Our customers fill 19 inch racks with small equipment and run it all from one wall outlet. They need a metered 1U power distribution unit that bolts into the rack and shows how much of the circuit is in use.

1. Supply: 120 V, 60 Hz, 15 A, from a NEMA 5-15R wall outlet up to 4 m away, through an attached cord.
2. Twelve NEMA 5-15R outlets: ten behind for installed equipment, two in front for tools. Plugs up to 26 mm wide must fit side by side.
3. Any one outlet may carry the full 15 A.
4. Rack: EIA-310, hole columns 465.1 mm apart, holes 15.875 mm apart, M6 or 10-32 screws, 450 mm clear between the posts. The unit is 482.6 ±0.5 mm wide over its mounting faces and at most 43.7 mm high.
5. At most 75 mm deep behind the posts' front face, cord and plugs aside.
6. At most 2.2 kg with its cord, since one person holds it while driving the rack screws.
7. An overload cuts off all outlets. The user restores them from the front without tools or spares. A knock on the front must not switch the loads off.
8. The total current, 0 to 20 A, can be read on the front from 2 m.
9. A plug pulls out at 13 to 67 N. Outlets stay in place under a 67 N pull and a 150 N push. Earth connects first.
10. The cord's entry holds a 156 N pull.
11. Rack air reaches 40 °C; surfaces stay below 60 °C, without a fan.
12. No finger reaches a live part. Live to earth withstands 1,250 V for a minute.
13. Volume: 20,000 a year.
14. We are an electrical equipment maker with our own assembly and test lines, moulding, presswork, machining and finishing. Regional suppliers offer castings, extrusions, electronics, cable and standard hardware.

The designer's answer:

**What the brief comes down to**

Three things shape the unit: 15 A through any outlet, two rows of outlets within 75 mm of depth, and plugs pushed in with 150 N. At 20,000 units a year there are 240,000 outlets, so the outlet deserves its own tooling.

**Design decisions**

1. **Outlets lie sideways on three straight wires.** Twelve bought outlets would need 30 jumper wires with 60 ends. I use moulded bodies whose contacts have closed eyes, and thread each pole of a row on one copper wire. Upright outlets rule this out: live and neutral would sit at one height, and a straight wire would meet both. Lying sideways, the poles are at three heights, 6.35 mm apart. The wire is 2 mm thick: 15 A / 3.14 mm² = 4.8 A/mm².

2. **The rows stand back to back, with faces 6 mm proud.** Each outlet with its cap reaches 24.7 mm into the case. Two of them leave 6.6 mm between the caps in a 56 mm case. Flush outlets would need 12 mm more; with the cord bushing's 5 mm flange the unit would then reach 75.5 mm behind the posts. The pitch is 32 mm behind and 30 mm in front, so 26 mm plugs keep at least 4 mm between them.

3. **The case parts at the rear wall.** The alternative is a tray that holds both rows, under a top lid. A cap is 13.8 mm tall with its legs, but the two rows' rims are only 9.8 mm apart, so where the rows face each other the second row's caps couldn't go on. Instead, the front, top, bottom and ends are one folded piece, and the rear panel carries its own row. A three-pole connector joins the rows.

4. **The sheet is 1.21 mm steel.** The walls have about 0.091 m² of sheet, so 2 mm steel would add 0.091 × 0.00079 × 7,850 = 0.56 kg and take the unit to 2.4 kg. Thin sheet needs flanges. With 150 N midway between rear panel screws 182 mm apart, each strip beside the openings sees 75 × 182 / 4 = 3,400 N·mm. With its 12 mm flange its section modulus is about 41 mm³, which gives 83 MPa.

5. **The ears are separate and thicker.** The front wall's ends fold back to become the end walls, so they can't also be ears. If one ear takes the whole 150 N, its leg is weakest through the two countersunk holes and sees 150 × 15.8 / 11.9 = 199 MPa in 1.52 mm S235. In the case's sheet it would be about 320 MPa, above the yield of 235. A second pair of tapped holes lets the ears sit 22 mm further back.

6. **Two brass leaves grip each blade.** They stand 0.27 mm apart, so a 1.5 mm blade spreads each by 0.62 mm. At an estimated 33 N/mm that is 20 N a leaf. With friction of 0.3, four leaves hold 24 N and the earth contact adds about 6 N. A blade first touches 7.1 mm behind the face. If a plug is started with one blade outside the face, that blade stops on the steel 6 mm behind the face, before the other is live. The earth pin's rounded tip touches at about 5.4 mm and the pin is 3.5 mm longer, so it leads by some 5 mm.

7. **Plug forces bypass the solder.** A push goes from the contacts into ribs on the cap, through four hooks into the body, and through its flange into the panel. The wires lie in 2.6 mm seats with 0.3 mm free all round. Two latches per body catch 1.55 mm behind the flange; the coated sheet is 1.35 mm thick. Their 20° faces also take thicker powder.

8. **A push-to-reset thermal breaker guards all outlets.** A fuse needs a spare, and a rocker can be knocked off. This button only resets: it stands 1 mm past its nut when set and 5 mm when tripped. It sits 22 mm along from the cord's entry, so the unguarded live core stays short.

9. **A current transformer reads the live link.** A shunt would put the meter's circuit at mains potential, just behind a lens that people touch. The transformer avoids this, provided that the board's own supply is isolated too. I make that a condition of the board's order, as its circuit isn't drawn. The link passes through the transformer before it feeds either row, so the reading is the total. The digits are 14 mm high; 10 mm is enough at 2 m by the usual 1:200. The meter is fed behind the breaker, so the display goes dark at a trip.

10. **Earth doesn't depend on painted joints.** The cord's green core has its own nut on a stud in the rear panel. Further lugs lead from there to the earth wires and to a stud pressed into the front wall. The green core is the slackest, so it parts last.

**How each family is made**

- Case and rear panel: progressive die, ends folded on the brake, then powder. This asks for one thickness, one bend radius, open corners and 0.3 mm between the two. Both are galvanised, because their earth points stay bare.
- Ears: progressive die and powder; one shape serves both sides.
- Contacts: brass strip, progressive die and multi-slide.
- Bus wires: tinned copper, straightened and cut, with no bends.
- Outlets, caps, bezel and lens: injection moulded in flame-retardant polycarbonate with 0.5° draft. Slides form the body's and bezel's latches; blades through the cap form its barbs.
- Insulating sheet: die-cut film on the front wall, facing the mains end of the meter board.
- Bought: meter board, breaker, cord with plug, strain relief, display, transformer, connector, terminals, studs and screws.

**Order of assembly**

1. Thread the contacts on their wires, solder them in a jig and crimp on the leads. The cord passes through the rear panel before it is crimped.
2. Snap the bodies into the case and rear panel, drop in the wires and snap on the caps.
3. In the case, fit the insulating sheet, bezel, lens, meter board and breaker.
4. On the panel, lock the strain relief and fasten the earth lugs.
5. With the panel beside the case, bolt on the bond, mate the connector and tie it down, and push on the breaker's terminals.
6. Slide the panel in, drive ten M3 screws, test, and screw on the ears.

**Check against the brief**

1. Supply and reach: met, with a 4.57 m cord.
2. Twelve outlets, 26 mm plugs: met.
3. 15 A at any outlet: bus wires met, as their 3.14 mm² exceeds the 2.08 mm² of 14 AWG, the usual copper for 15 A; heating of contacts and joints to be tested.
4. Rack fit: height not yet met, as the folds' tolerance has no room; the rest to be tested. Six faces of powder add to the width, so the bare ears measure 482.3 mm across; from 482.6 mm, 0.12 mm of powder a face would make 483.3 mm, which is over. With 0.07 mm a face the width is 482.7 mm and the height 43.64 mm, both within limits at nominal size, and 435 mm passes between the posts. With 0.12 mm the height would be 43.74 mm, which is over, so the coat is held to 0.09 mm at most, for 43.68 mm. That leaves only 0.02 mm for the folds' own tolerance, which is too little: the case's bare height of 43.5 mm must come down by that tolerance before release.
5. Depth: met, 64.5 mm to the outlet faces.
6. Mass: met, 1.84 kg.
7. Overload and reset: met by the breaker type; trip times to be tested. A thermal breaker carries less when warm, so 15 A in air of about 47 °C isn't shown: the maker's derating curve must confirm it, or a temperature-compensated type must take its place.
8. Display: size met; accuracy to be tested.
9. Plug hold: about 30 N, to be tested. If both root bends open by one degree, thin two-blade plugs fall to about 13 N, so a gauge checks each setting of the multi-slide: the gap between the leaves may be 0.5 mm at most, which is half a degree a bend. Latches and the 150 N push: to be tested; the push gives 83 MPa in the rear panel and 199 MPa in an ear. An outlet can move 0.2 mm under a pull, and the wires flex with it, at an estimated 8 N on a solder joint. Earth first: met.
10. Cord pull: to be tested.
11. Temperature: about 5 W lost over 0.09 m² at 8 W/m²K gives 7 K, so about 47 °C; to be tested.
12. Finger safety: met for the unit itself by the closed case and narrow slots; while a plug is half out, its bare blades can still be live, as with any NEMA 5-15 outlet; whether the need covers this is an open question to the buyer. 1,250 V: to be tested. The tightest place is 2.2 mm between live and earth contact tails, the price of a compact outlet; the cap's barriers stand between them.
13. Volume: the tooling suits it, but capacity isn't shown. The 36 contacts a unit make 720,000 solder joints a year, so the jig's cycle time has to be worked out; not costed.
14. Shop and suppliers: met. A welded bond stud would need a stud welder, which the brief doesn't list, so it is pressed in like the rear panel's, though its head may show on the front. The case stays free of powder under the lug; the earth path to the front wall is to be tested.

design.py (build123d, millimetres) builds the pieces and their assembly, and ends with product, the parts list, where each made piece names the folder of its shop programs. Its other words: bodies: what moves as one, the first standing still; joins: how the copies of a body hold; joints: a tree, each at 0 in the pose drawn; holds_by: the pair that keeps a setting, or hand, or load; cables: drawn only; order: each copy with the way it comes from, and how far; show: about six seconds of the product at work; stands: false if it is held, hung or bolted down; mounted: what a wall, door or bench holds; in_place: wound, tied or threaded where it sits; yearly: how many are made in a year; spec: the ratings, loads, sizes and flows of such a product; tools: tool points with their payload.

FILE: design.py
"""Metered 1U rack power distribution unit: 120 V, 15 A, two outlets in front and ten behind."""
from math import radians, tan

from build123d import *


# Whatever sits in a wall is built with z = 0 on the wall's outer face, +z into the case and +y downward.

# Case and rear panel
LENGTH, HEIGHT, DEPTH = 432, 43.5, 56  # with 0.09 of powder a face, the most allowed, it is 43.68; the limit is 43.7
SHEET = 1.21  # 18 gauge; every bend has one thickness as its inner radius
COAT = 0.07  # powder on each face
FIT, PLAY = 0.3, 0.2  # room beside coated sheet, and between mouldings
SNUG = 0.15  # room round a bush that is keyed by its flats
CATCH = SHEET + 2 * COAT + PLAY  # how deep a barb lies that snaps behind a wall, with room for thick powder
LIP = 12  # the rear panel's flanges
PANEL_L, PANEL_H = LENGTH - 2 * (SHEET + FIT), HEIGHT - 2 * (SHEET + FIT)
CASE_PAN = (LENGTH, HEIGHT, DEPTH, LENGTH, PANEL_H, 0.8)
PANEL_PAN = (PANEL_L, PANEL_H, LIP, PANEL_L - 4 * SHEET, PANEL_H - 4 * SHEET, 2)
SCREW, SCREW_HEAD = 3, 5.6
SCREW_L, HEAD_H, SINK_HOLE, COLLAR_H = 5, 0.9, 4.2, 1.2  # undercut heads, for thin sheet
SCREW_BACK, SCREW_PITCH, END_PITCH = 6, 182, 22  # from the rear edge; along the top; on the end walls
SCREW_X = (-SCREW_PITCH, 0, SCREW_PITCH)  # the same three in the bottom
END_Y = (-END_PITCH / 2, END_PITCH / 2)

# Ears: EIA-310, 19 inch, 1U
RACK_W, RACK_HOLES, RACK_PITCH = 482.3, 465.1, 15.875  # RACK_W: bare; six faces of powder bring it near 482.6
EAR_T, EAR_PROUD, EAR_R, EAR_HOLE = 1.52, 4, 2, 7.5
EAR_H, EAR_SLOT = 42, (10.5, 7)  # one thickness of web is left beside the slots
EAR_LEG = 30
EAR_Z = 10.5  # a square of four tapped holes begins here; the ear takes the front pair
EAR_W, EAR_HOLE_X = (RACK_W - LENGTH) / 2, (RACK_HOLES - LENGTH) / 2

# Places along the case, from its middle
BREAKER_X, METER_X = -175, 100
FRONT_X = [150 + 30 * i for i in range(2)]
REAR_X = [184 - 32 * i for i in range(10)]
CORD_X, EARTH_X, EARTH_Y = -197, -150, 10  # cord; stud above the middle and earth screw below it
BOND_X = -120  # stud behind the front wall, level with the other
LINK_X, LINK_Y = -65, 16  # connector between the two rows of outlets

# Outlet: NEMA 5-15R, lying sideways
FACE, PROUD = 26.4, 6
POLE, BLADE_X, PIN_OFFSET = 6.35, 5.7, 11.9
PIN_X = BLADE_X - PIN_OFFSET
LIVE_SLOT, NEUTRAL_SLOT, SLOT_W, PIN_HOLE, LEAD_IN = 7, 8.6, 2.1, 5.3, 0.8
OUTLET_CUT, FACE_T, ROOM, RIM_Z = 25, 2, 20.8, 23.1  # panel opening; the body's face, inside and rear rim
RIB, RIB_H = 1.4, 20.5  # walls that make a pocket for each contact
RIBS = [((-1.8, 0), (RIB, 11.2)), ((4.55, 0), (12.7, RIB)), ((-5.05, 5.6), (11.5, RIB)), ((0.7, 6.1), (RIB, 2.4)),
        ((BLADE_X, 0), (RIB, 4.4))]  # middle, size
LEDGE, LEDGE_H, LEDGE_PITCH = (1.2, 7.5), 4, 4.6  # the blade contacts' tips stand on these
CAP_T, FIN = 1.6, 1.2  # the cap's plate; its ribs and windows
LEG_T, LEG_W, LEG_X, LEG_Y, CATCH_Z = 1.8, 3.8, 8, 12.25, 13
CAP_HOOK = (LEG_W, LEG_T, RIM_Z - CATCH_Z + PLAY / 2, 0.65)  # width, thickness, reach, barb
DRAFT, CUT_R = 0.5, 0.8  # of mouldings; the corners of a body and of its opening
LATCH_W, SLIT, HOOK_NOSE, WEDGE = 8, 1, 2, 20  # WEDGE: the slope of a latch's catching face
OUTLET_LATCH, BEZEL_LATCH = (13.5, 0.7), (8.3, 0.55)  # depth of the root, and barb

# Contacts of half-hard strip, and buses
STRIP, BASE_W, BASE_Z, TIP_R = 0.91, 4.3, 17.6, 1
# The leaves: width, length and lean; length and flare of their tips
BLADE_LEAF = (8, 12.9, 12.8, 1.8, 35)  # 0.3 apart, 20 N on a 1.5 blade, which meets them 7 behind the face: deeper than PROUD
PIN_LEAF = (7, 16.1, 4.5, 3, 25)  # 3.6 apart, 10 N on the 4.75 pin
BUS_D, EYE_D, BUS_SEAT = 2, 2.2, 2.6  # the seats leave the bus free, so that only the mouldings bear a plug's force
BUS_END, BUS_TAIL = 24, 9  # past the middle of a row's left outlet, and of its right one
BUS_Z = RIM_Z - 2.3
EYE_Z = BUS_Z - BASE_Z
TAIL_H, TAIL_R = STRIP + EYE_Z + BASE_W / 2, 1
BUS_Y = {"neutral": -POLE, "earth": 0, "live": POLE}

# Meter
BEZEL, BEZEL_T, WINDOW, NOTCH = 37.5, 1.4, 28.5, 5
BEZEL_CUT, BEZEL_ROOM, BEZEL_FLOOR, BOARD_Z = 33.6, 30.6, 1.1, 9.5
LENS_T, LENS_W, LENS_CATCH = 1.2, BEZEL_ROOM - PLAY, 6.5  # LENS_W: over its legs
LENS_HOOK = (NOTCH - PLAY, 1.1, LENS_CATCH + PLAY, 0.5)
POST, PILOT, BOARD_HOLE = 13.8, 1.9, 2.4
BOARD_L, BOARD_H, BOARD_T, BOARD_X = 94, 38, 1.6, -28
SUPPORT_X, SUPPORT_HOLE, SUPPORT_BASE = -70, 4, (12.7, 12.7, 1.5)  # under the board's mains end
DISPLAY, DIGIT, DIGIT_PITCH, STROKE, SLANT = (25, 19, 8), (7, 13.2), 12.7, 1.7, 8  # DIGIT: between the strokes' middles
CT, CT_AT, CT_HOLE, CT_AXIS = (10.2, 18.2, 18), (-25, 9.5), 5, 10
MAINS_X, MAINS_PITCH, MAINS_H = -58.5, 7.92, 16.5  # the board's mains header, JST VH, with its plug on
LINER, LINER_T, LINER_X = (44, 38, 2), 0.5, 59

# Breaker, cord and earth
BREAKER, BREAKER_THREAD, BREAKER_FLATS = (28, 14, 30), 11, 10
TAB, TAB_X = (6.35, 0.8, 10), 8  # quick-connect 6.35 x 0.8
NUT_D, NUT_H, NUT_FLATS = 15.5, 5, 12.5
BUTTON_D, BUTTON_PROUD, TRIP = 8, 6, 4
FLAG, FLAG_GRIP = (10, 4.5, 14), 0.06
CORD_D, BUSH_HOLE, BUSH_FLATS, BUSH_L = 9.4, 15.9, 14, 8  # bushing
EARTH_D, CLINCH_HOLE, STUD_L, STUD_NUT, WASHER_T = 4, 5.4, 12, 3.2, 0.5
LUG_T, LUG_L, LUG_BARREL = 0.8, 15, 4.6
SPLICE_D, SPLICE_L, SPLICE_GRIP = 5.6, 16, 11
LINK, LINK_NOSE = (27, 22, 9), 10  # each half of the connector, and how far they overlap
MOUNT, TIE_W, TIE_T, TIE_Z = (19, 19, 4.5), 3.6, 1.1, 2  # cable tie and its mount
PLUG, PLUG_X, PLUG_Y = (26, 24, 36), 40, 130

UP = (Align.CENTER, Align.CENTER, Align.MIN)
DOWN = (Align.CENTER, Align.CENTER, Align.MAX)
BREAKER_HOLE = (BREAKER_THREAD + 2 * SNUG, BREAKER_FLATS + 2 * SNUG)


def flange(run, width, height, t, r=0):
    """A quarter bend, `run` long, that leaves the x axis toward +y, and the wall on it."""
    with BuildPart() as part:
        with BuildSketch(Plane.XZ):
            Rectangle(run, t, align=(Align.CENTER, Align.MIN))
        revolve(axis=Axis((0, 0, 2 * t), (1, 0, 0)), revolution_arc=90)
        with Locations((0, 1.5 * t, 2 * t)):
            Box(width, t, height - 2 * t, align=UP)
        if r:
            fillet(part.edges().filter_by(Axis.Y).group_by(Axis.Z)[-1], r)
    return part.part


def pan(length, width, height, side, end, r):
    """A tray folded from one blank, with open corners; `side` and `end` are the widths of its walls."""
    floor_l, floor_w = length - 4 * SHEET, width - 4 * SHEET
    with BuildPart() as part:
        Box(floor_l, floor_w, SHEET, align=UP)
        with PolarLocations(floor_w / 2, 2, 90):
            add(flange(floor_l, side, height, SHEET, r), rotation=(0, 0, -90))
        with PolarLocations(floor_l / 2, 2):
            add(flange(floor_w, end, height, SHEET, r), rotation=(0, 0, -90))
    return part.part


def flatted(d, flats):
    with BuildSketch() as sketch:
        Circle(d / 2)
        Rectangle(d, flats, mode=Mode.INTERSECT)
    return sketch.sketch


def on_sides(width, z):
    """Screw places on the top and bottom walls, facing out."""
    return [Location((x, s * width / 2, z), (-90 * s, 0, 0)) for s in (-1, 1) for x in SCREW_X]


def on_ends(length, depths):
    """Screw places on the end walls, facing out."""
    return [Location((s * length / 2, y, z), (0, 90 * s, 0)) for s in (-1, 1) for y in END_Y for z in depths]


def tapped_collars(part, places):
    with BuildPart() as tapped:
        add(part)
        with Locations(*places):
            Cylinder((SCREW + SHEET) / 2, SHEET + COLLAR_H, align=DOWN)
            Hole(SCREW / 2, SHEET + COLLAR_H)
    return tapped.part


def make_case():
    with BuildPart() as case:
        add(pan(*CASE_PAN))
        with BuildSketch():
            with Locations(*[(x, 0) for x in FRONT_X]):
                RectangleRounded(OUTLET_CUT, OUTLET_CUT, CUT_R)
            with Locations((METER_X, 0)):
                RectangleRounded(BEZEL_CUT, BEZEL_CUT, CUT_R)
            with Locations((BREAKER_X, 0)):
                add(flatted(*BREAKER_HOLE))
            with Locations((BOND_X, -EARTH_Y)):
                Circle(EARTH_D / 2)
        extrude(amount=SHEET, mode=Mode.SUBTRACT)
        with Locations(*on_sides(HEIGHT, DEPTH - SCREW_BACK), *on_ends(LENGTH, [DEPTH - SCREW_BACK])):
            CounterSinkHole(SINK_HOLE / 2, SCREW_HEAD / 2, SHEET, 90)
    return tapped_collars(case.part, on_ends(LENGTH, [EAR_Z, EAR_Z + END_PITCH]))


def make_rear_panel():
    with BuildPart() as panel:
        add(pan(*PANEL_PAN))
        with BuildSketch():
            with Locations(*[(-x, 0) for x in REAR_X]):
                RectangleRounded(OUTLET_CUT, OUTLET_CUT, CUT_R)
            with Locations((-CORD_X, 0)):
                add(flatted(BUSH_HOLE, BUSH_FLATS))
            with Locations((-EARTH_X, -EARTH_Y)):
                Circle(EARTH_D / 2)
            with Locations((-EARTH_X, EARTH_Y)):
                Circle(CLINCH_HOLE / 2)
        extrude(amount=SHEET, mode=Mode.SUBTRACT)
    return tapped_collars(panel.part, on_sides(PANEL_H, SCREW_BACK) + on_ends(PANEL_L, [SCREW_BACK]))


def make_ear():
    with BuildPart() as ear:
        with BuildSketch() as plate:
            with Locations((2 * EAR_T, 0)):
                Rectangle(EAR_W - 2 * EAR_T, EAR_H, align=(Align.MIN, Align.CENTER))
            fillet(plate.vertices().group_by(Axis.X)[-1], EAR_R)
            with Locations((EAR_HOLE_X, 0)):
                Circle(EAR_HOLE / 2, mode=Mode.SUBTRACT)
                with GridLocations(0, 2 * RACK_PITCH, 1, 2):
                    SlotOverall(*EAR_SLOT, mode=Mode.SUBTRACT)
        extrude(amount=EAR_T)
        with Locations((2 * EAR_T, 0)):
            add(flange(EAR_H, EAR_H, EAR_LEG, EAR_T, EAR_R), rotation=(0, 0, 90))
        with Locations(*[Location((EAR_T, y, EAR_PROUD + EAR_Z), (0, 90, 0)) for y in END_Y]):
            CounterSinkHole(SINK_HOLE / 2, SCREW_HEAD / 2, EAR_T, 90)
    return ear.part


def with_latches(part, cut, inside, root, barb):
    """Frees an arm in the top and in the bottom wall; its barb springs out and wedges behind the sheet."""
    wall = cut / 2 - FIT
    with BuildPart() as latched:
        add(part)
        with BuildSketch(Plane.XZ.offset(-cut / 2)) as slit:
            Rectangle(LATCH_W + 2 * SLIT, root, align=(Align.CENTER, Align.MIN))
            with Locations((0, CATCH)):
                Rectangle(LATCH_W, root, align=(Align.CENTER, Align.MIN), mode=Mode.SUBTRACT)
            fillet(slit.vertices().group_by(Axis.Y)[-1], 0.4)
        mirror(extrude(amount=(cut - inside) / 2, mode=Mode.SUBTRACT), Plane.XZ, mode=Mode.SUBTRACT)
        with BuildSketch(Plane.YZ):
            Polygon((wall - 0.5, CATCH), (cut / 2, CATCH), (cut / 2 + barb, CATCH + barb * tan(radians(WEDGE))),
                    (cut / 2 + barb, CATCH + 0.7), (wall - 0.5, root * 0.7), align=None)
            mirror(about=Plane.YZ)
        extrude(amount=LATCH_W / 2, both=True)
        with PolarLocations(wall - FIT, 4), GridLocations(0, cut - 3.4, 1, 2):  # crush ribs bite into the opening's powder
            Cone(2 * FIT, 0.15, 6, align=UP)
    return latched.part


def hook(width, t, reach, barb):
    """A leg that rises from z = 0, with its face on y = 0 and a barb toward +y."""
    lean, top = reach * tan(radians(DRAFT)), reach + HOOK_NOSE
    with BuildPart() as leg:
        with BuildSketch(Plane.YZ):
            Polygon((-t, 0), (0, 0), (lean, reach), (lean + barb, reach), (lean + barb, reach + 0.3),
                    (lean - 0.2, top), (top * tan(radians(DRAFT)) - t, top), align=None)
        extrude(amount=width / 2, both=True)
        draft(leg.faces().filter_by(Axis.X), Plane.XY, DRAFT)
    return leg.part


def room(size, floor, top):
    """A moulded hollow that widens from its floor toward the rear."""
    with BuildPart() as hollow:
        with Locations((0, 0, floor)):
            Box(*size, top - floor, align=UP)
        draft(hollow.faces().filter_by(Plane.XY, reverse=True), Plane.XY.offset(floor), -DRAFT)
        fillet(hollow.edges().filter_by(Plane.XY, reverse=True), 0.6)
    return hollow.part


def bus_seats(z, depth):
    """Three round-bottomed slots along x, `depth` to each side of z."""
    with BuildPart() as seats:
        with BuildSketch(Plane.YZ):
            with Locations(*[(y, z) for y in BUS_Y.values()]):
                SlotCenterToCenter(2 * depth, BUS_SEAT, rotation=90)
        extrude(amount=FACE / 2, both=True)
    return seats.part


def make_outlet():
    floor, barrel = FACE_T - PROUD, OUTLET_CUT - 2 * FIT
    with BuildPart() as body:
        with BuildSketch():
            RectangleRounded(FACE, FACE, CUT_R)
        extrude(amount=-PROUD, taper=DRAFT)
        fillet(body.edges().group_by(Axis.Z)[0], 0.6)
        with BuildSketch():
            RectangleRounded(barrel, barrel, CUT_R)
        extrude(amount=RIM_Z, taper=DRAFT)
        add(room((ROOM, ROOM), floor, RIM_Z), mode=Mode.SUBTRACT)
        with BuildSketch(Plane.XY.offset(floor)):
            with Locations((BLADE_X, 0)), GridLocations(LEDGE_PITCH, 2 * POLE + 1, 2, 2):
                Rectangle(*LEDGE)
        extrude(amount=LEDGE_H, taper=DRAFT)
        with BuildSketch(Plane.XY.offset(-PROUD)):
            with Locations((BLADE_X, BUS_Y["live"])):
                Rectangle(LIVE_SLOT, SLOT_W)
            with Locations((BLADE_X, BUS_Y["neutral"])):
                Rectangle(NEUTRAL_SLOT, SLOT_W)
            with Locations((PIN_X, 0)):
                Circle(PIN_HOLE / 2)
                Rectangle(PIN_HOLE / 2, PIN_HOLE, align=(Align.MAX, Align.CENTER))
        extrude(amount=FACE_T + LEDGE_H, mode=Mode.SUBTRACT)
        chamfer(body.faces().sort_by(Axis.Z)[0].inner_wires().edges(), LEAD_IN)
        for (x, y), size in RIBS:
            with BuildSketch(Plane.XY.offset(floor)):
                with Locations((x, y), (x, -y)):
                    Rectangle(*size)
            extrude(amount=RIB_H, taper=DRAFT)
        add(bus_seats(RIM_Z, RIM_Z - BUS_Z), mode=Mode.SUBTRACT)
        with Locations((0, 0, CATCH_Z)), GridLocations(2 * LEG_X, ROOM + 2, 2, 2):  # windows for the cap's hooks
            Box(LEG_W + PLAY, 3, HOOK_NOSE + 2 * PLAY, align=DOWN, mode=Mode.SUBTRACT)
    return with_latches(body.part, OUTLET_CUT, ROOM, *OUTLET_LATCH)


def make_cap():  # z = 0 lies on the outlet's rim and the legs rise from it
    with BuildPart() as cap:
        with BuildSketch():
            RectangleRounded(OUTLET_CUT - 2 * FIT, 2 * (LEG_Y + LEG_T), CUT_R)
            with GridLocations(2 * LEG_X, 2 * LEG_Y - FIN, 2, 2):  # the mould reaches the barbs through these
                Rectangle(LEG_W, FIN, mode=Mode.SUBTRACT)
        extrude(amount=-CAP_T)
        with PolarLocations(0, 2), Locations((-LEG_X, -LEG_Y), (LEG_X, -LEG_Y)):
            add(hook(*CAP_HOOK))
        with BuildSketch():
            with GridLocations(0, POLE, 1, 2):  # barriers between the eyes
                Rectangle(ROOM - PLAY, FIN)
            with Locations((BLADE_X, 0), (PIN_X, 0)):  # saddles that back the contacts in line with the plug's blades and pin
                Rectangle(FIN, ROOM - 1)
        extrude(amount=RIM_Z - BASE_Z - 0.05, taper=DRAFT)
        add(bus_seats(RIM_Z - BASE_Z, EYE_Z), mode=Mode.SUBTRACT)
    return cap.part


def contact(width, length, lean, tip, flare):
    """Two spring leaves on a base, and a tail behind it with a closed eye for the bus."""
    with BuildPart() as part:
        with BuildLine(Plane.XZ):
            base = Line((0, STRIP / 2), (BASE_W / 2, STRIP / 2))
            root = JernArc(base @ 1, base % 1, 1.5 * STRIP, 90 + lean)
            leaf = Line(root @ 1, root @ 1 + root % 1 * length)
            throat = JernArc(leaf @ 1, leaf % 1, 1.5 * STRIP, -lean - flare)
            Line(throat @ 1, throat @ 1 + throat % 1 * tip)
        with BuildSketch(Plane.YZ):
            Rectangle(width, STRIP, align=(Align.CENTER, Align.MIN))
        sweep()
        fillet(part.faces().sort_by(Axis.Z)[-1].edges().sort_by(SortBy.LENGTH)[:2], TIP_R)  # they lead it into its pocket
        mirror(about=Plane.YZ)
        with Locations((0, width / 2, STRIP)):
            add(flange(BASE_W, BASE_W, TAIL_H, STRIP, TAIL_R), rotation=(0, 180, 0))
        with Locations(Location((0, 0, -EYE_Z), (90, 0, 0))):
            Hole(EYE_D / 2)
    return part.part


def make_blade_contact():
    return contact(*BLADE_LEAF)


def make_earth_contact():
    return contact(*PIN_LEAF)


def bus(row):  # from its left end
    with BuildPart() as wire:
        Cylinder(BUS_D / 2, BUS_END + max(row) - min(row) + BUS_TAIL, rotation=(0, 90, 0), align=UP)
    return wire.part


def make_front_bus():
    return bus(FRONT_X)


def make_rear_bus():
    return bus(REAR_X)


def make_bezel():
    barrel, between_posts = BEZEL_CUT - 2 * FIT, 2 * POST - 4.8
    with BuildPart() as bezel:
        with BuildSketch():
            RectangleRounded(BEZEL, BEZEL, CUT_R)
        extrude(amount=-BEZEL_T)
        chamfer(bezel.edges().group_by(Axis.Z)[0], 0.4)
        with BuildSketch():
            RectangleRounded(barrel, barrel, CUT_R)
        extrude(amount=BOARD_Z, taper=DRAFT)
        with PolarLocations(0, 2, 0, 180):
            add(room((BEZEL_ROOM, between_posts), BEZEL_FLOOR, BOARD_Z), mode=Mode.SUBTRACT)
        Box(WINDOW, WINDOW, BEZEL_T, align=DOWN, mode=Mode.SUBTRACT)
        with BuildSketch(Plane.XY.offset(BEZEL_FLOOR)):  # for the display, and the notches for the lens's legs
            Rectangle(DISPLAY[0] + 2 * PLAY, DISPLAY[1] + 2 * PLAY)
            Rectangle(BEZEL_ROOM, NOTCH)
        extrude(amount=-BEZEL_FLOOR - BEZEL_T, mode=Mode.SUBTRACT)
        with Locations((0, 0, LENS_CATCH)):
            Box(BEZEL, NOTCH, BOARD_Z, align=UP, mode=Mode.SUBTRACT)
        with BuildSketch(Plane.XY.offset(BOARD_Z)), GridLocations(2 * POST, 2 * POST, 2, 2):
            Circle(PILOT / 2)
        extrude(amount=BEZEL_FLOOR - BOARD_Z, taper=DRAFT, mode=Mode.SUBTRACT)
    return with_latches(bezel.part, BEZEL_CUT, BEZEL_ROOM, *BEZEL_LATCH)


def make_lens():  # z = 0 lies on its seat
    with BuildPart() as lens:
        Box(WINDOW - PLAY, WINDOW - PLAY, LENS_T, align=DOWN)
        fillet(lens.edges().filter_by(Axis.X).group_by(Axis.Z)[0], 0.7)
        Box(LENS_W, NOTCH - PLAY, LENS_T, align=DOWN)
        with PolarLocations(LENS_W / 2, 2):
            add(hook(*LENS_HOOK), rotation=(0, 0, -90))
    return lens.part


def make_board():
    with BuildPart() as board:
        with BuildSketch():
            with Locations((BOARD_X, 0)):
                Rectangle(BOARD_L, BOARD_H)
            with GridLocations(2 * POST, 2 * POST, 2, 2):
                Circle(BOARD_HOLE / 2, mode=Mode.SUBTRACT)
            with Locations((SUPPORT_X, 0)):
                Circle(SUPPORT_HOLE / 2, mode=Mode.SUBTRACT)
        extrude(amount=BOARD_T)
    return board.part


def make_support():  # z = 0 lies on the wall's inside
    seat, r = BOARD_Z - SHEET, SUPPORT_HOLE / 2
    with BuildPart() as support:
        Box(*SUPPORT_BASE, align=UP)
        Cylinder(r + 1, seat, align=UP)
        with Locations((0, 0, seat)):
            Cylinder(r - 0.1, BOARD_T + 0.1, align=UP)
            with Locations((0, 0, BOARD_T + 0.1)):
                Cone(r + 0.4, r - 0.7, 3.5, align=UP)
            Box(1.2, 3 * r, seat, align=UP, mode=Mode.SUBTRACT)
    return support.part


def make_liner():
    with BuildPart() as liner:
        with BuildSketch():
            RectangleRounded(*LINER)
        extrude(amount=LINER_T)
    return liner.part


def make_display():
    """The lit epoxy of two seven-segment digits and a point, cast in one with its back."""
    (w, h), shear = DIGIT, tan(radians(SLANT))
    with BuildPart() as display:
        Box(DISPLAY[0] - 1, DISPLAY[1] - 1, 2, align=DOWN)
        with BuildSketch():
            with GridLocations(DIGIT_PITCH, 0, 2, 1):
                with Locations(*[(-y * shear, y) for y in (-h / 2, 0, h / 2)]):
                    SlotOverall(w - 1.1, STROKE)
                with Locations(*[(x - y * shear, y) for x in (-w / 2, w / 2) for y in (-h / 4, h / 4)]):
                    SlotOverall(h / 2 - 1.1, STROKE, rotation=90 + SLANT)
            with Locations((-h / 2 * shear, h / 2)):
                Circle(STROKE / 2)
        extrude(amount=-DISPLAY[2])
    return display.part


def make_display_case():
    with BuildPart() as case:
        Box(*DISPLAY, align=DOWN)
        add(make_display(), mode=Mode.SUBTRACT)
    return case.part

def make_transformer():
    with BuildPart() as ring:
        Box(*CT, align=UP)
        fillet(ring.edges().filter_by(Axis.X).group_by(Axis.Z)[-1], CT[1] / 2 - 0.5)
        with Locations(Location((0, 0, CT_AXIS), (0, 90, 0))):
            Hole(CT_HOLE / 2)
    return ring.part


def make_breaker():
    with BuildPart() as breaker:
        with Locations((0, 0, SHEET)):
            Box(*BREAKER, align=UP)
        with BuildSketch(Plane.XY.offset(SHEET)):
            add(flatted(BREAKER_THREAD, BREAKER_FLATS))
        extrude(amount=1.2 - NUT_H - SHEET)
        Cylinder(BUTTON_D / 2 + 0.1, 2 * BUTTON_PROUD, mode=Mode.SUBTRACT)
    return breaker.part

def make_breaker_tab():
    with BuildPart() as tab:
        Box(*TAB, align=UP)
        chamfer(tab.edges().filter_by(Axis.Y).group_by(Axis.Z)[-1], 1)
    return tab.part


def make_button():
    with BuildPart() as button:
        Cylinder(BUTTON_D / 2, 2 * BUTTON_PROUD)
        fillet(button.edges().sort_by(Axis.Z)[0], 0.7)
    return button.part


def make_breaker_nut():
    with BuildPart() as nut:
        Cylinder(NUT_D / 2, NUT_H, align=DOWN)
        fillet(nut.edges().sort_by(Axis.Z)[0], 0.8)
        with Locations((0, 0, -NUT_H / 2)), GridLocations(0, NUT_FLATS + 3, 1, 2):
            Box(NUT_D, 3, NUT_H, align=DOWN, mode=Mode.SUBTRACT)
        Hole(BREAKER_THREAD / 2, NUT_H - 1)
        Hole(BUTTON_D / 2 + 0.2)
    return nut.part


def make_flag_terminal():
    with BuildPart() as flag:
        Box(*FLAG, align=UP)
        Box(TAB[0], TAB[1] - FLAG_GRIP, TAB[2], align=UP, mode=Mode.SUBTRACT)
    return flag.part


def make_splice():  # barrel and sleeve are drawn as one, shut on the end of the bus
    with BuildPart() as splice:
        with BuildSketch(Plane.YZ.offset(SPLICE_GRIP)):
            Circle(SPLICE_D / 2)
        extrude(amount=-SPLICE_L)
        Cylinder(BUS_D / 2, SPLICE_GRIP, rotation=(0, 90, 0), align=UP, mode=Mode.SUBTRACT)
    return splice.part


def make_link_plug():
    length, width, height = LINK
    with BuildPart() as plug:
        with Locations((length / 2, 0)):
            Box(length - LINK_NOSE, width, height)
        Box(LINK_NOSE, width - 2, height - 2)
    return plug.part


def make_link_socket():
    with BuildPart() as socket:
        with Locations(((LINK_NOSE - LINK[0]) / 2, 0)):
            Box(*LINK)
        add(make_link_plug(), mode=Mode.SUBTRACT)
    return socket.part


def make_tie_mount():
    with BuildPart() as mount:
        Box(*MOUNT, align=UP)
        with Locations((0, 0, TIE_Z - 0.4)):
            Box(TIE_W + 0.4, MOUNT[1], TIE_T + 0.4, align=UP, mode=Mode.SUBTRACT)
    return mount.part


def make_tie():  # through the mount and round the connector
    width, height = LINK[1], MOUNT[2] + LINK[2] - TIE_Z - TIE_T
    with BuildPart() as tie:
        with BuildSketch(Plane.YZ):
            with Locations((0, TIE_Z + TIE_T + height / 2)):
                RectangleRounded(width + 2 * TIE_T, height + 2 * TIE_T, TIE_T)
                Rectangle(width, height, mode=Mode.SUBTRACT)
        extrude(amount=TIE_W / 2, both=True)
        with Locations((0, 0, MOUNT[2] + LINK[2])):
            Box(6, 6, 4.5, align=UP)
    return tie.part


def make_bushing():  # its two hinged halves are drawn shut, as one
    with BuildPart() as bush:
        with BuildSketch():
            add(flatted(BUSH_HOLE - FIT, BUSH_FLATS - FIT))
        extrude(amount=CATCH)
        with Locations((0, 0, CATCH)):
            Cone(BUSH_HOLE / 2 + 0.7, BUSH_FLATS / 2 - 0.5, BUSH_L - CATCH, align=UP)
        Box(2 * BUSH_HOLE, BUSH_FLATS - FIT, BUSH_L, align=UP, mode=Mode.INTERSECT)
        Cylinder(9.5, 5, align=DOWN)
        Hole(CORD_D / 2 - 0.1)
    return bush.part


def make_plug():  # NEMA 5-15P
    with BuildPart() as plug:
        Box(*PLUG, align=UP)
        fillet(plug.edges().filter_by(Axis.Z), 7)
        with Locations((0, 0, PLUG[2])):
            Cone(9, 6.5, 18, align=UP)
    return plug.part


def make_plug_blade():
    with BuildPart() as blade:
        Box(1.5, 6.35, 17, align=DOWN)
        fillet(blade.edges().filter_by(Axis.X).group_by(Axis.Z)[0], 2.5)
    return blade.part


def make_plug_pin():
    with BuildPart() as pin:
        Cylinder(4.75 / 2, 20.5, align=DOWN)
        fillet(pin.edges().sort_by(Axis.Z)[0], 2)
    return pin.part


def make_lug():
    with BuildPart() as lug:
        with BuildSketch():
            Circle(EARTH_D)
            Rectangle(LUG_L, EARTH_D, align=(Align.MIN, Align.CENTER))
            Circle(EARTH_D / 2 + 0.15, mode=Mode.SUBTRACT)
        extrude(amount=LUG_T)
        with Locations(Location((LUG_L, 0, LUG_BARREL / 2), (0, 90, 0))):
            Cylinder(LUG_BARREL / 2, 8, align=DOWN)
    return lug.part


def make_toothed_washer():
    with BuildPart() as washer:
        with BuildSketch():
            Circle(EARTH_D)
            Circle(EARTH_D / 2 + 0.15, mode=Mode.SUBTRACT)
            with PolarLocations(EARTH_D, 8):
                Rectangle(1.8, 1.2, mode=Mode.SUBTRACT)
        extrude(amount=WASHER_T)
    return washer.part


def cross_recess(d):
    with BuildPart() as recess:
        Cone(d / 6, d / 2, d * 0.55, align=DOWN)
        with PolarLocations(d / 8, 4, 45), Locations(Rotation(0, 0, -45)):
            Box(d, d, d, align=(Align.MIN, Align.MIN, Align.MAX), mode=Mode.SUBTRACT)
    return recess.part


def make_case_screw():
    with BuildPart() as screw:
        Cone(SCREW_HEAD / 2 - HEAD_H, SCREW_HEAD / 2, HEAD_H, align=DOWN)
        Cylinder(SCREW / 2, SCREW_L, align=DOWN)
        add(cross_recess(SCREW), mode=Mode.SUBTRACT)
    return screw.part


def pan_screw(d, length, head_d, head_h):
    with BuildPart() as screw:
        Cylinder(head_d / 2, head_h, align=UP)
        fillet(screw.edges().sort_by(Axis.Z)[-1], head_h / 2)
        Cylinder(d / 2, length, align=DOWN)
        with Locations((0, 0, head_h)):
            add(cross_recess(d), mode=Mode.SUBTRACT)
    return screw.part


def make_board_screw():
    return pan_screw(2.2, 8, 4.2, 1.8)


def make_earth_screw():
    return pan_screw(EARTH_D, 6, 8, 3.1)


def make_clinch_nut():
    with BuildPart() as nut:
        Cylinder(7.9 / 2, 2, align=UP)
        Cylinder(CLINCH_HOLE / 2, 0.9, align=DOWN)
        Hole(EARTH_D / 2)
    return nut.part


def make_stud():
    with BuildPart() as stud:
        Cylinder(EARTH_D / 2, STUD_L, align=UP)
    return stud.part


def make_stud_nut():
    with BuildPart() as nut:
        with BuildSketch():
            RegularPolygon(3.5, 6, major_radius=False)
            Circle(EARTH_D / 2, mode=Mode.SUBTRACT)
        extrude(amount=STUD_NUT)
    return nut.part


# Places
FRONT = Location((0, 0, HEIGHT / 2), (-90, 0, 0))
REAR = Location((0, DEPTH, HEIGHT / 2), (-90, 180, 0))
OUTLETS = [FRONT * Pos(x, 0) for x in FRONT_X] + [REAR * Pos(-x, 0) for x in REAR_X]
EARS = [FRONT * Rot(0, 0, a) * Pos(LENGTH / 2, 0, -EAR_PROUD) for a in (180, 0)]
CASE_SCREWS = [FRONT * p for p in on_sides(HEIGHT, DEPTH - SCREW_BACK) + on_ends(LENGTH, [DEPTH - SCREW_BACK])]
EAR_SCREWS = [FRONT * p for p in on_ends(LENGTH + 2 * EAR_T, [EAR_Z])]
METER, AT_BREAKER, AT_CORD = FRONT * Pos(METER_X, 0), FRONT * Pos(BREAKER_X, 0), REAR * Pos(-CORD_X, 0)
ON_BOARD = METER * Pos(0, 0, BOARD_Z + BOARD_T)
TABS = [AT_BREAKER * Pos(s * TAB_X, 0, SHEET + BREAKER[2]) for s in (-1, 1)]
FLAGS = [tab * Pos(0, 0, 1) for tab in TABS]
BUS_ENDS = {(row, pole): Pos(min(xs) - BUS_END, y, HEIGHT / 2 - BUS_Y[pole])
            for row, xs, y in (("front", FRONT_X, BUS_Z), ("rear", REAR_X, DEPTH - BUS_Z)) for pole in BUS_Y}
AT_MOUNT = Pos(LINK_X, LINK_Y, SHEET)
AT_LINK = AT_MOUNT * Pos(LINK_NOSE, 0, MOUNT[2] + LINK[2] / 2)
STUD, BOND = REAR * Pos(-EARTH_X, -EARTH_Y), FRONT * Pos(BOND_X, -EARTH_Y)
EARTH_SCREW = REAR * Pos(-EARTH_X, EARTH_Y, -WASHER_T) * Rot(180, 0, 0)
LUG_Z = SHEET + WASHER_T
OVER_NUT = LUG_Z + LUG_T + STUD_NUT
LUGS = [stud * Pos(0, 0, z) * Rot(0, 0, a)  # cord, earth bus and bond on the panel; bond on the case
        for stud, z, a in ((STUD, LUG_Z, 0), (STUD, OVER_NUT, 155), (STUD, OVER_NUT + LUG_T, 198), (BOND, SHEET, 0))]
ON_LUGS = [lug * Pos(0, 0, LUG_T) for lug in LUGS]
WASHERS = [STUD * Pos(0, 0, SHEET), *ON_LUGS[2:], EARTH_SCREW * Pos(0, 0, -WASHER_T)]
NUTS = [ON_LUGS[0], *[p * Pos(0, 0, WASHER_T) for p in ON_LUGS[2:]]]  # the second locks the first
AT_PLUG = Location((PLUG_X, PLUG_Y, PLUG[1] / 2), (0, -90, -90))

if __name__ == "__main__":
    case, rear_panel, ear, liner = make_case(), make_rear_panel(), make_ear(), make_liner()
    outlet, cap, blade_contact, earth_contact = make_outlet(), make_cap(), make_blade_contact(), make_earth_contact()
    front_bus, rear_bus = make_front_bus(), make_rear_bus()
    bezel, lens, board, transformer = make_bezel(), make_lens(), make_board(), make_transformer()
    display, display_case, support = make_display(), make_display_case(), make_support()
    breaker, tab, button, breaker_nut = make_breaker(), make_breaker_tab(), make_button(), make_breaker_nut()
    bushing, plug, plug_blade, plug_pin = make_bushing(), make_plug(), make_plug_blade(), make_plug_pin()
    stud, stud_nut, clinch_nut, washer = make_stud(), make_stud_nut(), make_clinch_nut(), make_toothed_washer()
    lug, flag, splice = make_lug(), make_flag_terminal(), make_splice()
    link_plug, link_socket, tie_mount, tie = make_link_plug(), make_link_socket(), make_tie_mount(), make_tie()
    screw, board_screw, earth_screw = make_case_screw(), make_board_screw(), make_earth_screw()
    assembly = Compound(children=[
        FRONT * case,  # Case-1
        REAR * rear_panel,  # Rear panel-1
        *[p * ear for p in EARS],  # Ear
        *[p * screw for p in CASE_SCREWS],  # Case screw
        *[p * screw for p in EAR_SCREWS],  # Ear screw
        *[p * outlet for p in OUTLETS],  # Outlet
        *[p * Pos(0, 0, RIM_Z) * Rot(180, 0, 0) * cap for p in OUTLETS],  # Outlet cap
        *[p * Pos(BLADE_X, y, BASE_Z) * Rot(180, 0, 90) * blade_contact for p in OUTLETS for y in (-POLE, POLE)],  # Blade contact
        *[p * Pos(PIN_X, 0, BASE_Z) * Rot(180, 0, -90) * earth_contact for p in OUTLETS],  # Earth contact
        *[BUS_ENDS["front", pole] * front_bus for pole in BUS_Y],  # Front bus
        *[BUS_ENDS["rear", pole] * rear_bus for pole in BUS_Y],  # Rear bus
        *[p * splice for p in BUS_ENDS.values()],  # Insulated splice
        AT_LINK * link_plug,  # Link plug-1
        AT_LINK * link_socket,  # Link socket-1
        AT_MOUNT * tie_mount,  # Tie mount-1
        AT_MOUNT * tie,  # Cable tie-1
        METER * bezel,  # Bezel-1
        METER * lens,  # Lens-1
        METER * Pos(0, 0, BOARD_Z) * board,  # Meter board-1
        METER * Pos(0, 0, BOARD_Z) * display,  # LED display-1
        METER * Pos(0, 0, BOARD_Z) * display_case,  # Display case-1
        ON_BOARD * Pos(*CT_AT) * transformer,  # Current transformer-1
        *[ON_BOARD * p * board_screw for p in GridLocations(2 * POST, 2 * POST, 2, 2)],  # Board screw
        METER * Pos(SUPPORT_X, 0, SHEET) * support,  # Board support-1
        FRONT * Pos(LINER_X, 0, SHEET) * liner,  # Insulating sheet-1
        AT_BREAKER * breaker,  # Breaker-1
        *[p * tab for p in TABS],  # Breaker tab
        AT_BREAKER * button,  # Breaker button-1
        AT_BREAKER * breaker_nut,  # Breaker nut-1
        *[p * flag for p in FLAGS],  # Flag terminal
        AT_CORD * bushing,  # Strain relief-1
        *[p * stud for p in (STUD, BOND)],  # Earth stud
        *[p * washer for p in WASHERS],  # Toothed washer
        *[p * lug for p in LUGS],  # Ring lug
        *[p * stud_nut for p in NUTS],  # Earth nut
        EARTH_SCREW * earth_screw,  # Earth screw-1
        REAR * Pos(-EARTH_X, EARTH_Y, SHEET) * clinch_nut,  # Clinch nut-1
        AT_PLUG * plug,  # Plug-1
        *[AT_PLUG * Pos(x, BLADE_X) * plug_blade for x in (-POLE, POLE)],  # Plug blade
        AT_PLUG * Pos(0, PIN_X) * plug_pin,  # Plug pin-1
    ])


def copies(name, first, last):
    return [f"{name}-{i}" for i in range(first, last + 1)]


def put(names, way, travel=30):
    return {"put": names, "from": way, "travel": travel}


def end(place, at, way):
    """A point of a cable and its heading there, both given in a copy's own axes."""
    point = (place * Pos(*at)).position
    return via(*point, list((place * Pos(*at) * Pos(*way)).position - point))


def via(x, y, z, way):
    return ["frame", [x, y, z], way]


def wire(colour, *through, d=3):
    return {"d": d, "finish": f"{colour} plastic", "through": list(through)}


def splice_end(row, pole, heading):
    return end(BUS_ENDS[row, pole], (SPLICE_GRIP - SPLICE_L, 0, 0), (heading, 0, 0))


def link_end(side, pole):
    """Where a wire meets the connector's socket (side -1) or plug (side 1)."""
    return end(AT_LINK, (side * (LINK[0] - LINK_NOSE / 2), -BUS_Y[pole], 0), (-1, 0, 0))


def lug_end(i, heading):
    return end(LUGS[i], (LUG_L, 0, LUG_BARREL / 2), (heading, 0, 0))


def combs(row, first, last):
    """The neutral, earth and live bus of a row of outlets, each with its contacts."""
    blades = copies("Blade contact", 2 * first - 1, 2 * last)
    return dict(zip(copies(row, 1, 3), (blades[::2], copies("Earth contact", first, last), blades[1::2])))


def outlet_row(first, last, buses, inward):
    """Bodies from outside; from inside the buses, and the caps."""
    return [put(copies("Outlet", first, last), [0, -inward, 0]), put([f"@{name}" for name in buses], [0, inward, 0], 60),
            put(copies("Outlet cap", first, last), [0, inward, 0], 60)]


AHEAD, BEHIND, LEFT, RIGHT, ABOVE, BELOW = [0, -1, 0], [0, 1, 0], [-1, 0, 0], [1, 0, 0], [0, 0, 1], [0, 0, -1]
POWDER, BLACK = "#2f313a paint", "#26272d plastic"
BREAKER_UNIT = "push-to-reset thermal circuit breaker 15 A 125 V"
DISPLAY_UNIT = "red LED display, two seven-segment digits 14.2 mm, common cathode, 0.1 W"
LINK_UNIT = "latching, polarised wire-to-wire connector, 3 poles at 6.35, crimp contacts 14 AWG, 19 A 600 V"
PLUG_UNIT = "NEMA 5-15P plug, moulded on 4.57 m of SJT 14/3 cord"
CSK_SCREW = {"bought": "undercut flat-head screw M3x5, cross recess", "material": "steel", "finish": "blackened steel",
             "threads": [{"male": True, "d": SCREW, "pitch": 0.5, "from": [0, 0, -HEAD_H], "to": [0, 0, -SCREW_L]}]}
COLOURS = {"neutral": "white", "earth": "green", "live": "black"}
FRONT_COMBS, REAR_COMBS = combs("Front bus", 1, 2), combs("Rear bus", 3, 12)
COMBS = FRONT_COMBS | REAR_COMBS
SPLICES = dict(zip(COMBS, copies("Insulated splice", 1, 6)))

product = {
    "name": "Metered 1U rack PDU, 120 V 15 A, 12 outlets",
    "yearly": 20000,
    "pieces": {
        "Case": {"folder": "case", "material": "galvanised steel DX51D", "finish": POWDER},
        "Rear panel": {"folder": "rear_panel", "material": "galvanised steel DX51D", "finish": POWDER},
        "Ear": {"folder": "ear", "material": "mild steel S235", "finish": POWDER},
        "Outlet": {"folder": "outlet", "material": "PC V0", "finish": BLACK},
        "Outlet cap": {"folder": "cap", "material": "PC V0", "finish": BLACK},
        "Blade contact": {"folder": "blade_contact", "material": "brass C260", "finish": "brass"},
        "Earth contact": {"folder": "earth_contact", "material": "brass C260", "finish": "brass"},
        "Front bus": {"folder": "front_bus", "material": "copper", "finish": "tin"},
        "Rear bus": {"folder": "rear_bus", "material": "copper", "finish": "tin"},
        "Bezel": {"folder": "bezel", "material": "PC V0", "finish": BLACK},
        "Lens": {"folder": "lens", "material": "PC V0", "finish": "#280808 clear"},
        "Meter board": {"folder": "board", "material": "FR4", "finish": "green plastic"},
        "Insulating sheet": {"folder": "liner", "material": "PC V0", "finish": "white plastic"},
        "LED display": {"bought": DISPLAY_UNIT, "material": "epoxy", "finish": "#ff1e1e plastic", "grams": 2},
        "Display case": {"bought": DISPLAY_UNIT, "material": "PC", "finish": "#0a0a0a plastic", "grams": 2},
        "Current transformer": {"bought": "current transformer 20 A 1000:1, board mount", "material": "PBT", "finish": BLACK, "grams": 8},
        "Breaker": {"bought": BREAKER_UNIT, "material": "bakelite", "finish": BLACK, "grams": 18,
                    "threads": [{"male": True, "d": BREAKER_THREAD, "pitch": 1, "from": [0, 0, SHEET], "to": [0, 0, 1.2 - NUT_H]}]},
        "Breaker tab": {"bought": BREAKER_UNIT, "material": "brass", "finish": "tin"},
        "Breaker button": {"bought": BREAKER_UNIT, "material": "PA6", "finish": "#f0403c plastic"},
        "Breaker nut": {"bought": "cap nut M11x1 for a panel breaker", "material": "PA6", "finish": BLACK,
                        "threads": [{"male": False, "d": BREAKER_THREAD, "pitch": 1, "from": [0, 0, 0], "to": [0, 0, 1 - NUT_H]}]},
        "Flag terminal": {"bought": "insulated flag terminal 6.35 x 0.8, 14 AWG", "material": "brass", "finish": "blue plastic", "grams": 1.5},
        "Insulated splice": {"bought": "crimp splice 5 to 8 mm2, insulated by a heat-shrink sleeve 600 V", "material": "brass", "finish": BLACK, "grams": 1},
        "Link plug": {"bought": LINK_UNIT, "material": "PA6 V0", "finish": "white plastic", "grams": 4},
        "Link socket": {"bought": LINK_UNIT, "material": "PA6 V0", "finish": "white plastic", "grams": 4},
        "Tie mount": {"bought": "self-adhesive cable tie mount 19 x 19", "material": "PA6 V0", "finish": "white plastic"},
        "Cable tie": {"bought": "cable tie 3.6 x 100", "material": "PA6 V0", "finish": "white plastic"},
        "Board support": {"bought": "self-adhesive snap-in circuit board support, 4 mm hole", "material": "PA6 V0", "finish": "white plastic"},
        "Strain relief": {"bought": "snap-in strain relief bushing, cord clamp for SJT 14/3", "material": "PA6", "finish": BLACK},
        "Plug": {"bought": PLUG_UNIT, "material": "PVC", "finish": BLACK, "grams": 40},
        "Plug blade": {"bought": PLUG_UNIT, "material": "brass", "finish": "brass"},
        "Plug pin": {"bought": PLUG_UNIT, "material": "brass", "finish": "brass"},
        "Ring lug": {"bought": "crimp ring terminal M4, 14 AWG", "material": "copper", "finish": "tin"},
        "Toothed washer": {"bought": "toothed lock washer M4, DIN 6797 A", "material": "steel", "finish": "zinc steel"},
        "Earth stud": {"bought": "STUD M4x12"},
        "Earth nut": {"bought": "ISO4032 M4"},
        "Earth screw": {"bought": "ISO7045 M4x6"},
        "Clinch nut": {"bought": "CLINCH M4"},
        "Board screw": {"bought": "TAPPING 2.2x8"},
        "Case screw": CSK_SCREW,
        "Ear screw": CSK_SCREW,
    },
    "bodies": {"frame": ["Case-1"], "button": ["Breaker button-1"]},
    "joins": [
        *[[f"Outlet-{i}", "Case-1" if i <= 2 else "Rear panel-1", "snap"] for i in range(1, 13)],
        *[[f"Outlet cap-{i}", f"Outlet-{i}", "snap"] for i in range(1, 13)],
        *[[each, name, "solder"] for name, contacts in COMBS.items() for each in contacts],  # the bus is threaded through the eyes first
        *[[each, name, "crimp"] for name, each in SPLICES.items()],
        ["Bezel-1", "Case-1", "snap"], ["Lens-1", "Bezel-1", "snap"], ["Strain relief-1", "Rear panel-1", "snap"],
        ["LED display-1", "Meter board-1", "solder"], ["Current transformer-1", "Meter board-1", "solder"],  # by pins that aren't drawn
        ["Insulating sheet-1", "Case-1", "glue"], ["Board support-1", "Case-1", "glue"], ["Board support-1", "Meter board-1", "snap"],
        ["Tie mount-1", "Case-1", "glue"], ["Cable tie-1", "Tie mount-1", "tie"], ["Cable tie-1", "Link socket-1", "tie"],
        # self-clinching: the sheet flows into a groove under each head, before the powder goes on
        ["Earth stud-1", "Rear panel-1", "press"], ["Earth stud-2", "Case-1", "press"], ["Clinch nut-1", "Rear panel-1", "press"],
        ["Flag terminal-1", "Breaker tab-1", "press"], ["Flag terminal-2", "Breaker tab-2", "press"],  # rolled springs grip the tab
    ],
    "joints": [{"name": "trip", "type": "slide", "on": "frame", "moves": "button", "at": [BREAKER_X, 0, HEIGHT / 2],
                "axis": AHEAD, "range": [0, TRIP], "holds_by": ["Breaker button-1", "Breaker-1"]}],

    # Every wire is crimped at both ends, and only drawn up to its terminal; the meter's two end in a VH plug on its header
    "cables": [  # cord; its three cores; earth bus and bond; breaker to live bus through the transformer; front to rear; meter supply
        wire("#18181a", end(AT_CORD, (0, 0, BUSH_L), (0, 0, -1)), end(AT_CORD, (0, 0, -6), (0, 0, -1)),
             via(CORD_X + 1, DEPTH + 34, 14.5, [0.15, 1, -0.3]), via(CORD_X + 65, PLUG_Y, CORD_D / 2, RIGHT),
             end(AT_PLUG, (0, 0, PLUG[2] + 18), (0, 0, -1)), d=CORD_D),
        wire("black", end(AT_CORD, (0, 2, BUSH_L), (0, 0, 1)), via(-205, 25, 14, AHEAD), via(-201, 9, 19, RIGHT), via(-195, 22, 22, BEHIND),
             end(FLAGS[0], (-FLAG[0] / 2, 0, 4), (1, 0, 0))),
        wire("white", end(AT_CORD, (-2, -1, BUSH_L), (0, 0, 1)), via(BREAKER_X - TAB_X, 38, 28, RIGHT), splice_end("rear", "neutral", 1)),
        wire("green", end(AT_CORD, (2, -1, BUSH_L), (0, 0, 1)), via(-205, 34, 30, AHEAD), via(-199, 6, 36, RIGHT), via(-186, 18, 36, BEHIND),
             via(-184, 42, 34, BEHIND), lug_end(0, -1)),  # the slackest core, so that it is the last to part
        wire("green", lug_end(1, 1), via(-124, 47, 19, BELOW), via(-136, 45, 11, LEFT), via(-150, 40, 17, ABOVE), splice_end("rear", "earth", 1)),
        wire("green", lug_end(2, 1), via(-122, 36, 38.5, [1, -1, 0]), via(-60, 24, 38, RIGHT), via(-45, 14, 35, AHEAD), via(-60, 5, 33, LEFT),
             lug_end(3, -1)),  # long enough for the panel to lie beside the case
        wire("black", end(FLAGS[1], (FLAG[0] / 2, 0, 4), (1, 0, 0)), via(-156, 26, 21, AHEAD), via(-138, 5, 22, RIGHT), via(-20, 5, 22, RIGHT),
             via(8, 12, 12, [1, 1, 0]), end(ON_BOARD, (SUPPORT_X, CT_AT[1], CT_AXIS + 2), (1, 0, 0)),
             end(ON_BOARD, (*CT_AT, CT_AXIS), (1, 0, 0)), splice_end("front", "live", 1)),
        *[wire(COLOURS[pole], splice_end("front", pole, -1), via(110 - 0.6 * y, 23, 33, ABOVE),
               *[via(x, 35.8 - 0.55 * y, 39.5, LEFT) for x in (92, 25)], via(-5, 22 - y, 35, [-1, -0.5, -1]), link_end(1, pole))
          for pole, y in BUS_Y.items()],
        *[wire(COLOURS[pole], link_end(-1, pole),  # folded twice, to reach the panel where it lies beside the case
               *[via(LINK_X + x, LINK_Y - y, z, way) for x, z, way in ((-22, 16, ABOVE), (-8, 22, RIGHT), (14, 26, ABOVE), (-15, 31, LEFT))],
               end(BUS_ENDS["rear", pole], (5, -14, 0), (-1, 0, 0)), end(BUS_ENDS["rear", pole], (-15, -7, 0), (0, 1, 0)),
               splice_end("rear", pole, 1)) for pole, y in BUS_Y.items()],
        *[wire(COLOURS[pole], splice_end("front", pole, -1), via(108, 27 - 2 * side, 10, BELOW), *[via(x, 33 - side, 4, LEFT) for x in (95, 47)],
               via(METER_X + MAINS_X + 2 * side - 2, 29.8, 12, ABOVE), end(ON_BOARD, (MAINS_X, side * MAINS_PITCH / 2, MAINS_H), (0, 0, -1)), d=1.8)
          for pole, side in (("neutral", -1), ("live", 1))],
    ],
    "order": [
        *[{"group": name, "steps": [{"put": [name]}, put(contacts, RIGHT, 330), put([SPLICES[name]], LEFT)]}
          for name, contacts in COMBS.items()],  # soldered, and crimped to its leads, in a jig away from the mouldings
        {"put": ["Case-1"]}, put(["Earth stud-2"], AHEAD),
        *outlet_row(1, 2, FRONT_COMBS, 1),
        put(["Insulating sheet-1"], BEHIND, 60), put(["Bezel-1"], AHEAD), put(["Lens-1"], AHEAD),
        {"group": "meter", "steps": [{"put": ["Meter board-1"]}, put(["LED display-1", "Display case-1"], AHEAD),
                                     put(["Current transformer-1"], BEHIND), put(["Board support-1"], AHEAD)]},
        put(["@meter"], BEHIND, 60), put(copies("Board screw", 1, 4), BEHIND, 60),  # the feed is threaded through before it gets its flag
        put(["Breaker-1", "Breaker tab-1", "Breaker tab-2", "Breaker button-1"], BEHIND, 70),
        put(["Breaker nut-1"], AHEAD),
        {"group": "rear", "steps": [
            {"put": ["Rear panel-1"]}, put(["Earth stud-1"], BEHIND), put(["Clinch nut-1"], AHEAD),
            *outlet_row(3, 12, REAR_COMBS, -1), put(["Strain relief-1"], BEHIND),  # squeezed on the cord, which is fed through before it is crimped
            *[put([name], AHEAD) for name in ("Toothed washer-1", "Ring lug-1", "Earth nut-1", "Ring lug-2", "Ring lug-3",
                                               "Toothed washer-2", "Earth nut-2")],
            put(["Toothed washer-4"], BEHIND), put(["Earth screw-1"], BEHIND)]},
        put(["Plug-1", "Plug blade-1", "Plug blade-2", "Plug pin-1"], ABOVE),
        # With the panel beside the case: the bond is bolted on, the connector is mated and tied down, the flags are pushed on
        *[put([name], BEHIND, 60) for name in ("Ring lug-4", "Toothed washer-3", "Earth nut-3")],
        put(["Tie mount-1"], BEHIND, 60), put(["Link plug-1", "Link socket-1"], BEHIND, 60), {"put": ["Cable tie-1"], "in_place": "tied"},
        put(copies("Flag terminal", 1, 2), BEHIND, 12), put(["@rear"], BEHIND),
        put(copies("Case screw", 1, 3), ABOVE), put(copies("Case screw", 4, 6), BELOW),
        put(copies("Case screw", 7, 8), LEFT), put(copies("Case screw", 9, 10), RIGHT),
        put(["Ear-1"], LEFT), put(copies("Ear screw", 1, 2), LEFT), put(["Ear-2"], RIGHT), put(copies("Ear screw", 3, 4), RIGHT),
    ],
    "show": [{"light": True, "seconds": 1.5}, {"move": {"trip": TRIP}, "light": False, "seconds": 0.3}, {"light": False, "seconds": 1.5},
             {"move": {"trip": 0}, "seconds": 1}, {"light": True, "seconds": 1.7}],
    "stands": False,
    "mounted": ["Ear-1", "Ear-2"],
    "spec": {
        "mates": [["Ear-1", "rack 19 1U"], ["Outlet-1", "NEMA 5-15R"], ["Plug-1", "NEMA 5-15P"], ["Clinch nut-1", "M4"]],
        "swap": {"pull": AHEAD, "grip": "Ear-1", "tools": True},
        "volts": 120, "watts": 1800, "ip": 20,  # watts: passed on to the outlets; about 5 are lost inside
        "size": [RACK_W, None, HEIGHT], "grams": 1290,  # the cord adds 550
        "amps": {name: 15 for name in ("Rear bus-1", "Rear bus-3", "Front bus-1", "Front bus-3", "Blade contact-2")},
        # The mains end of the meter board is live too
        "live": {name: 120 for name in ["Front bus-3", "Rear bus-3", *copies("Blade contact", 1, 24)[1::2], *copies("Breaker tab", 1, 2)]},
        "loads": [*[{"on": "Outlet-1", "newtons": newtons, "way": way, "at": [FRONT_X[0], -PROUD, HEIGHT / 2]}
                    for newtons, way in ((67, AHEAD), (150, BEHIND))],  # a plug is pulled, and pushed home
                  {"on": "Outlet cap-1", "newtons": 80, "way": BEHIND, "at": [FRONT_X[0] + BLADE_X, BASE_Z, HEIGHT / 2]},  # its blades push the contacts
                  *[{"on": "Strain relief-1", "newtons": 156, "way": way, "at": [CORD_X, DEPTH, HEIGHT / 2]}
                    for way in (BEHIND, BELOW)]],  # the cord is pulled
    },
}
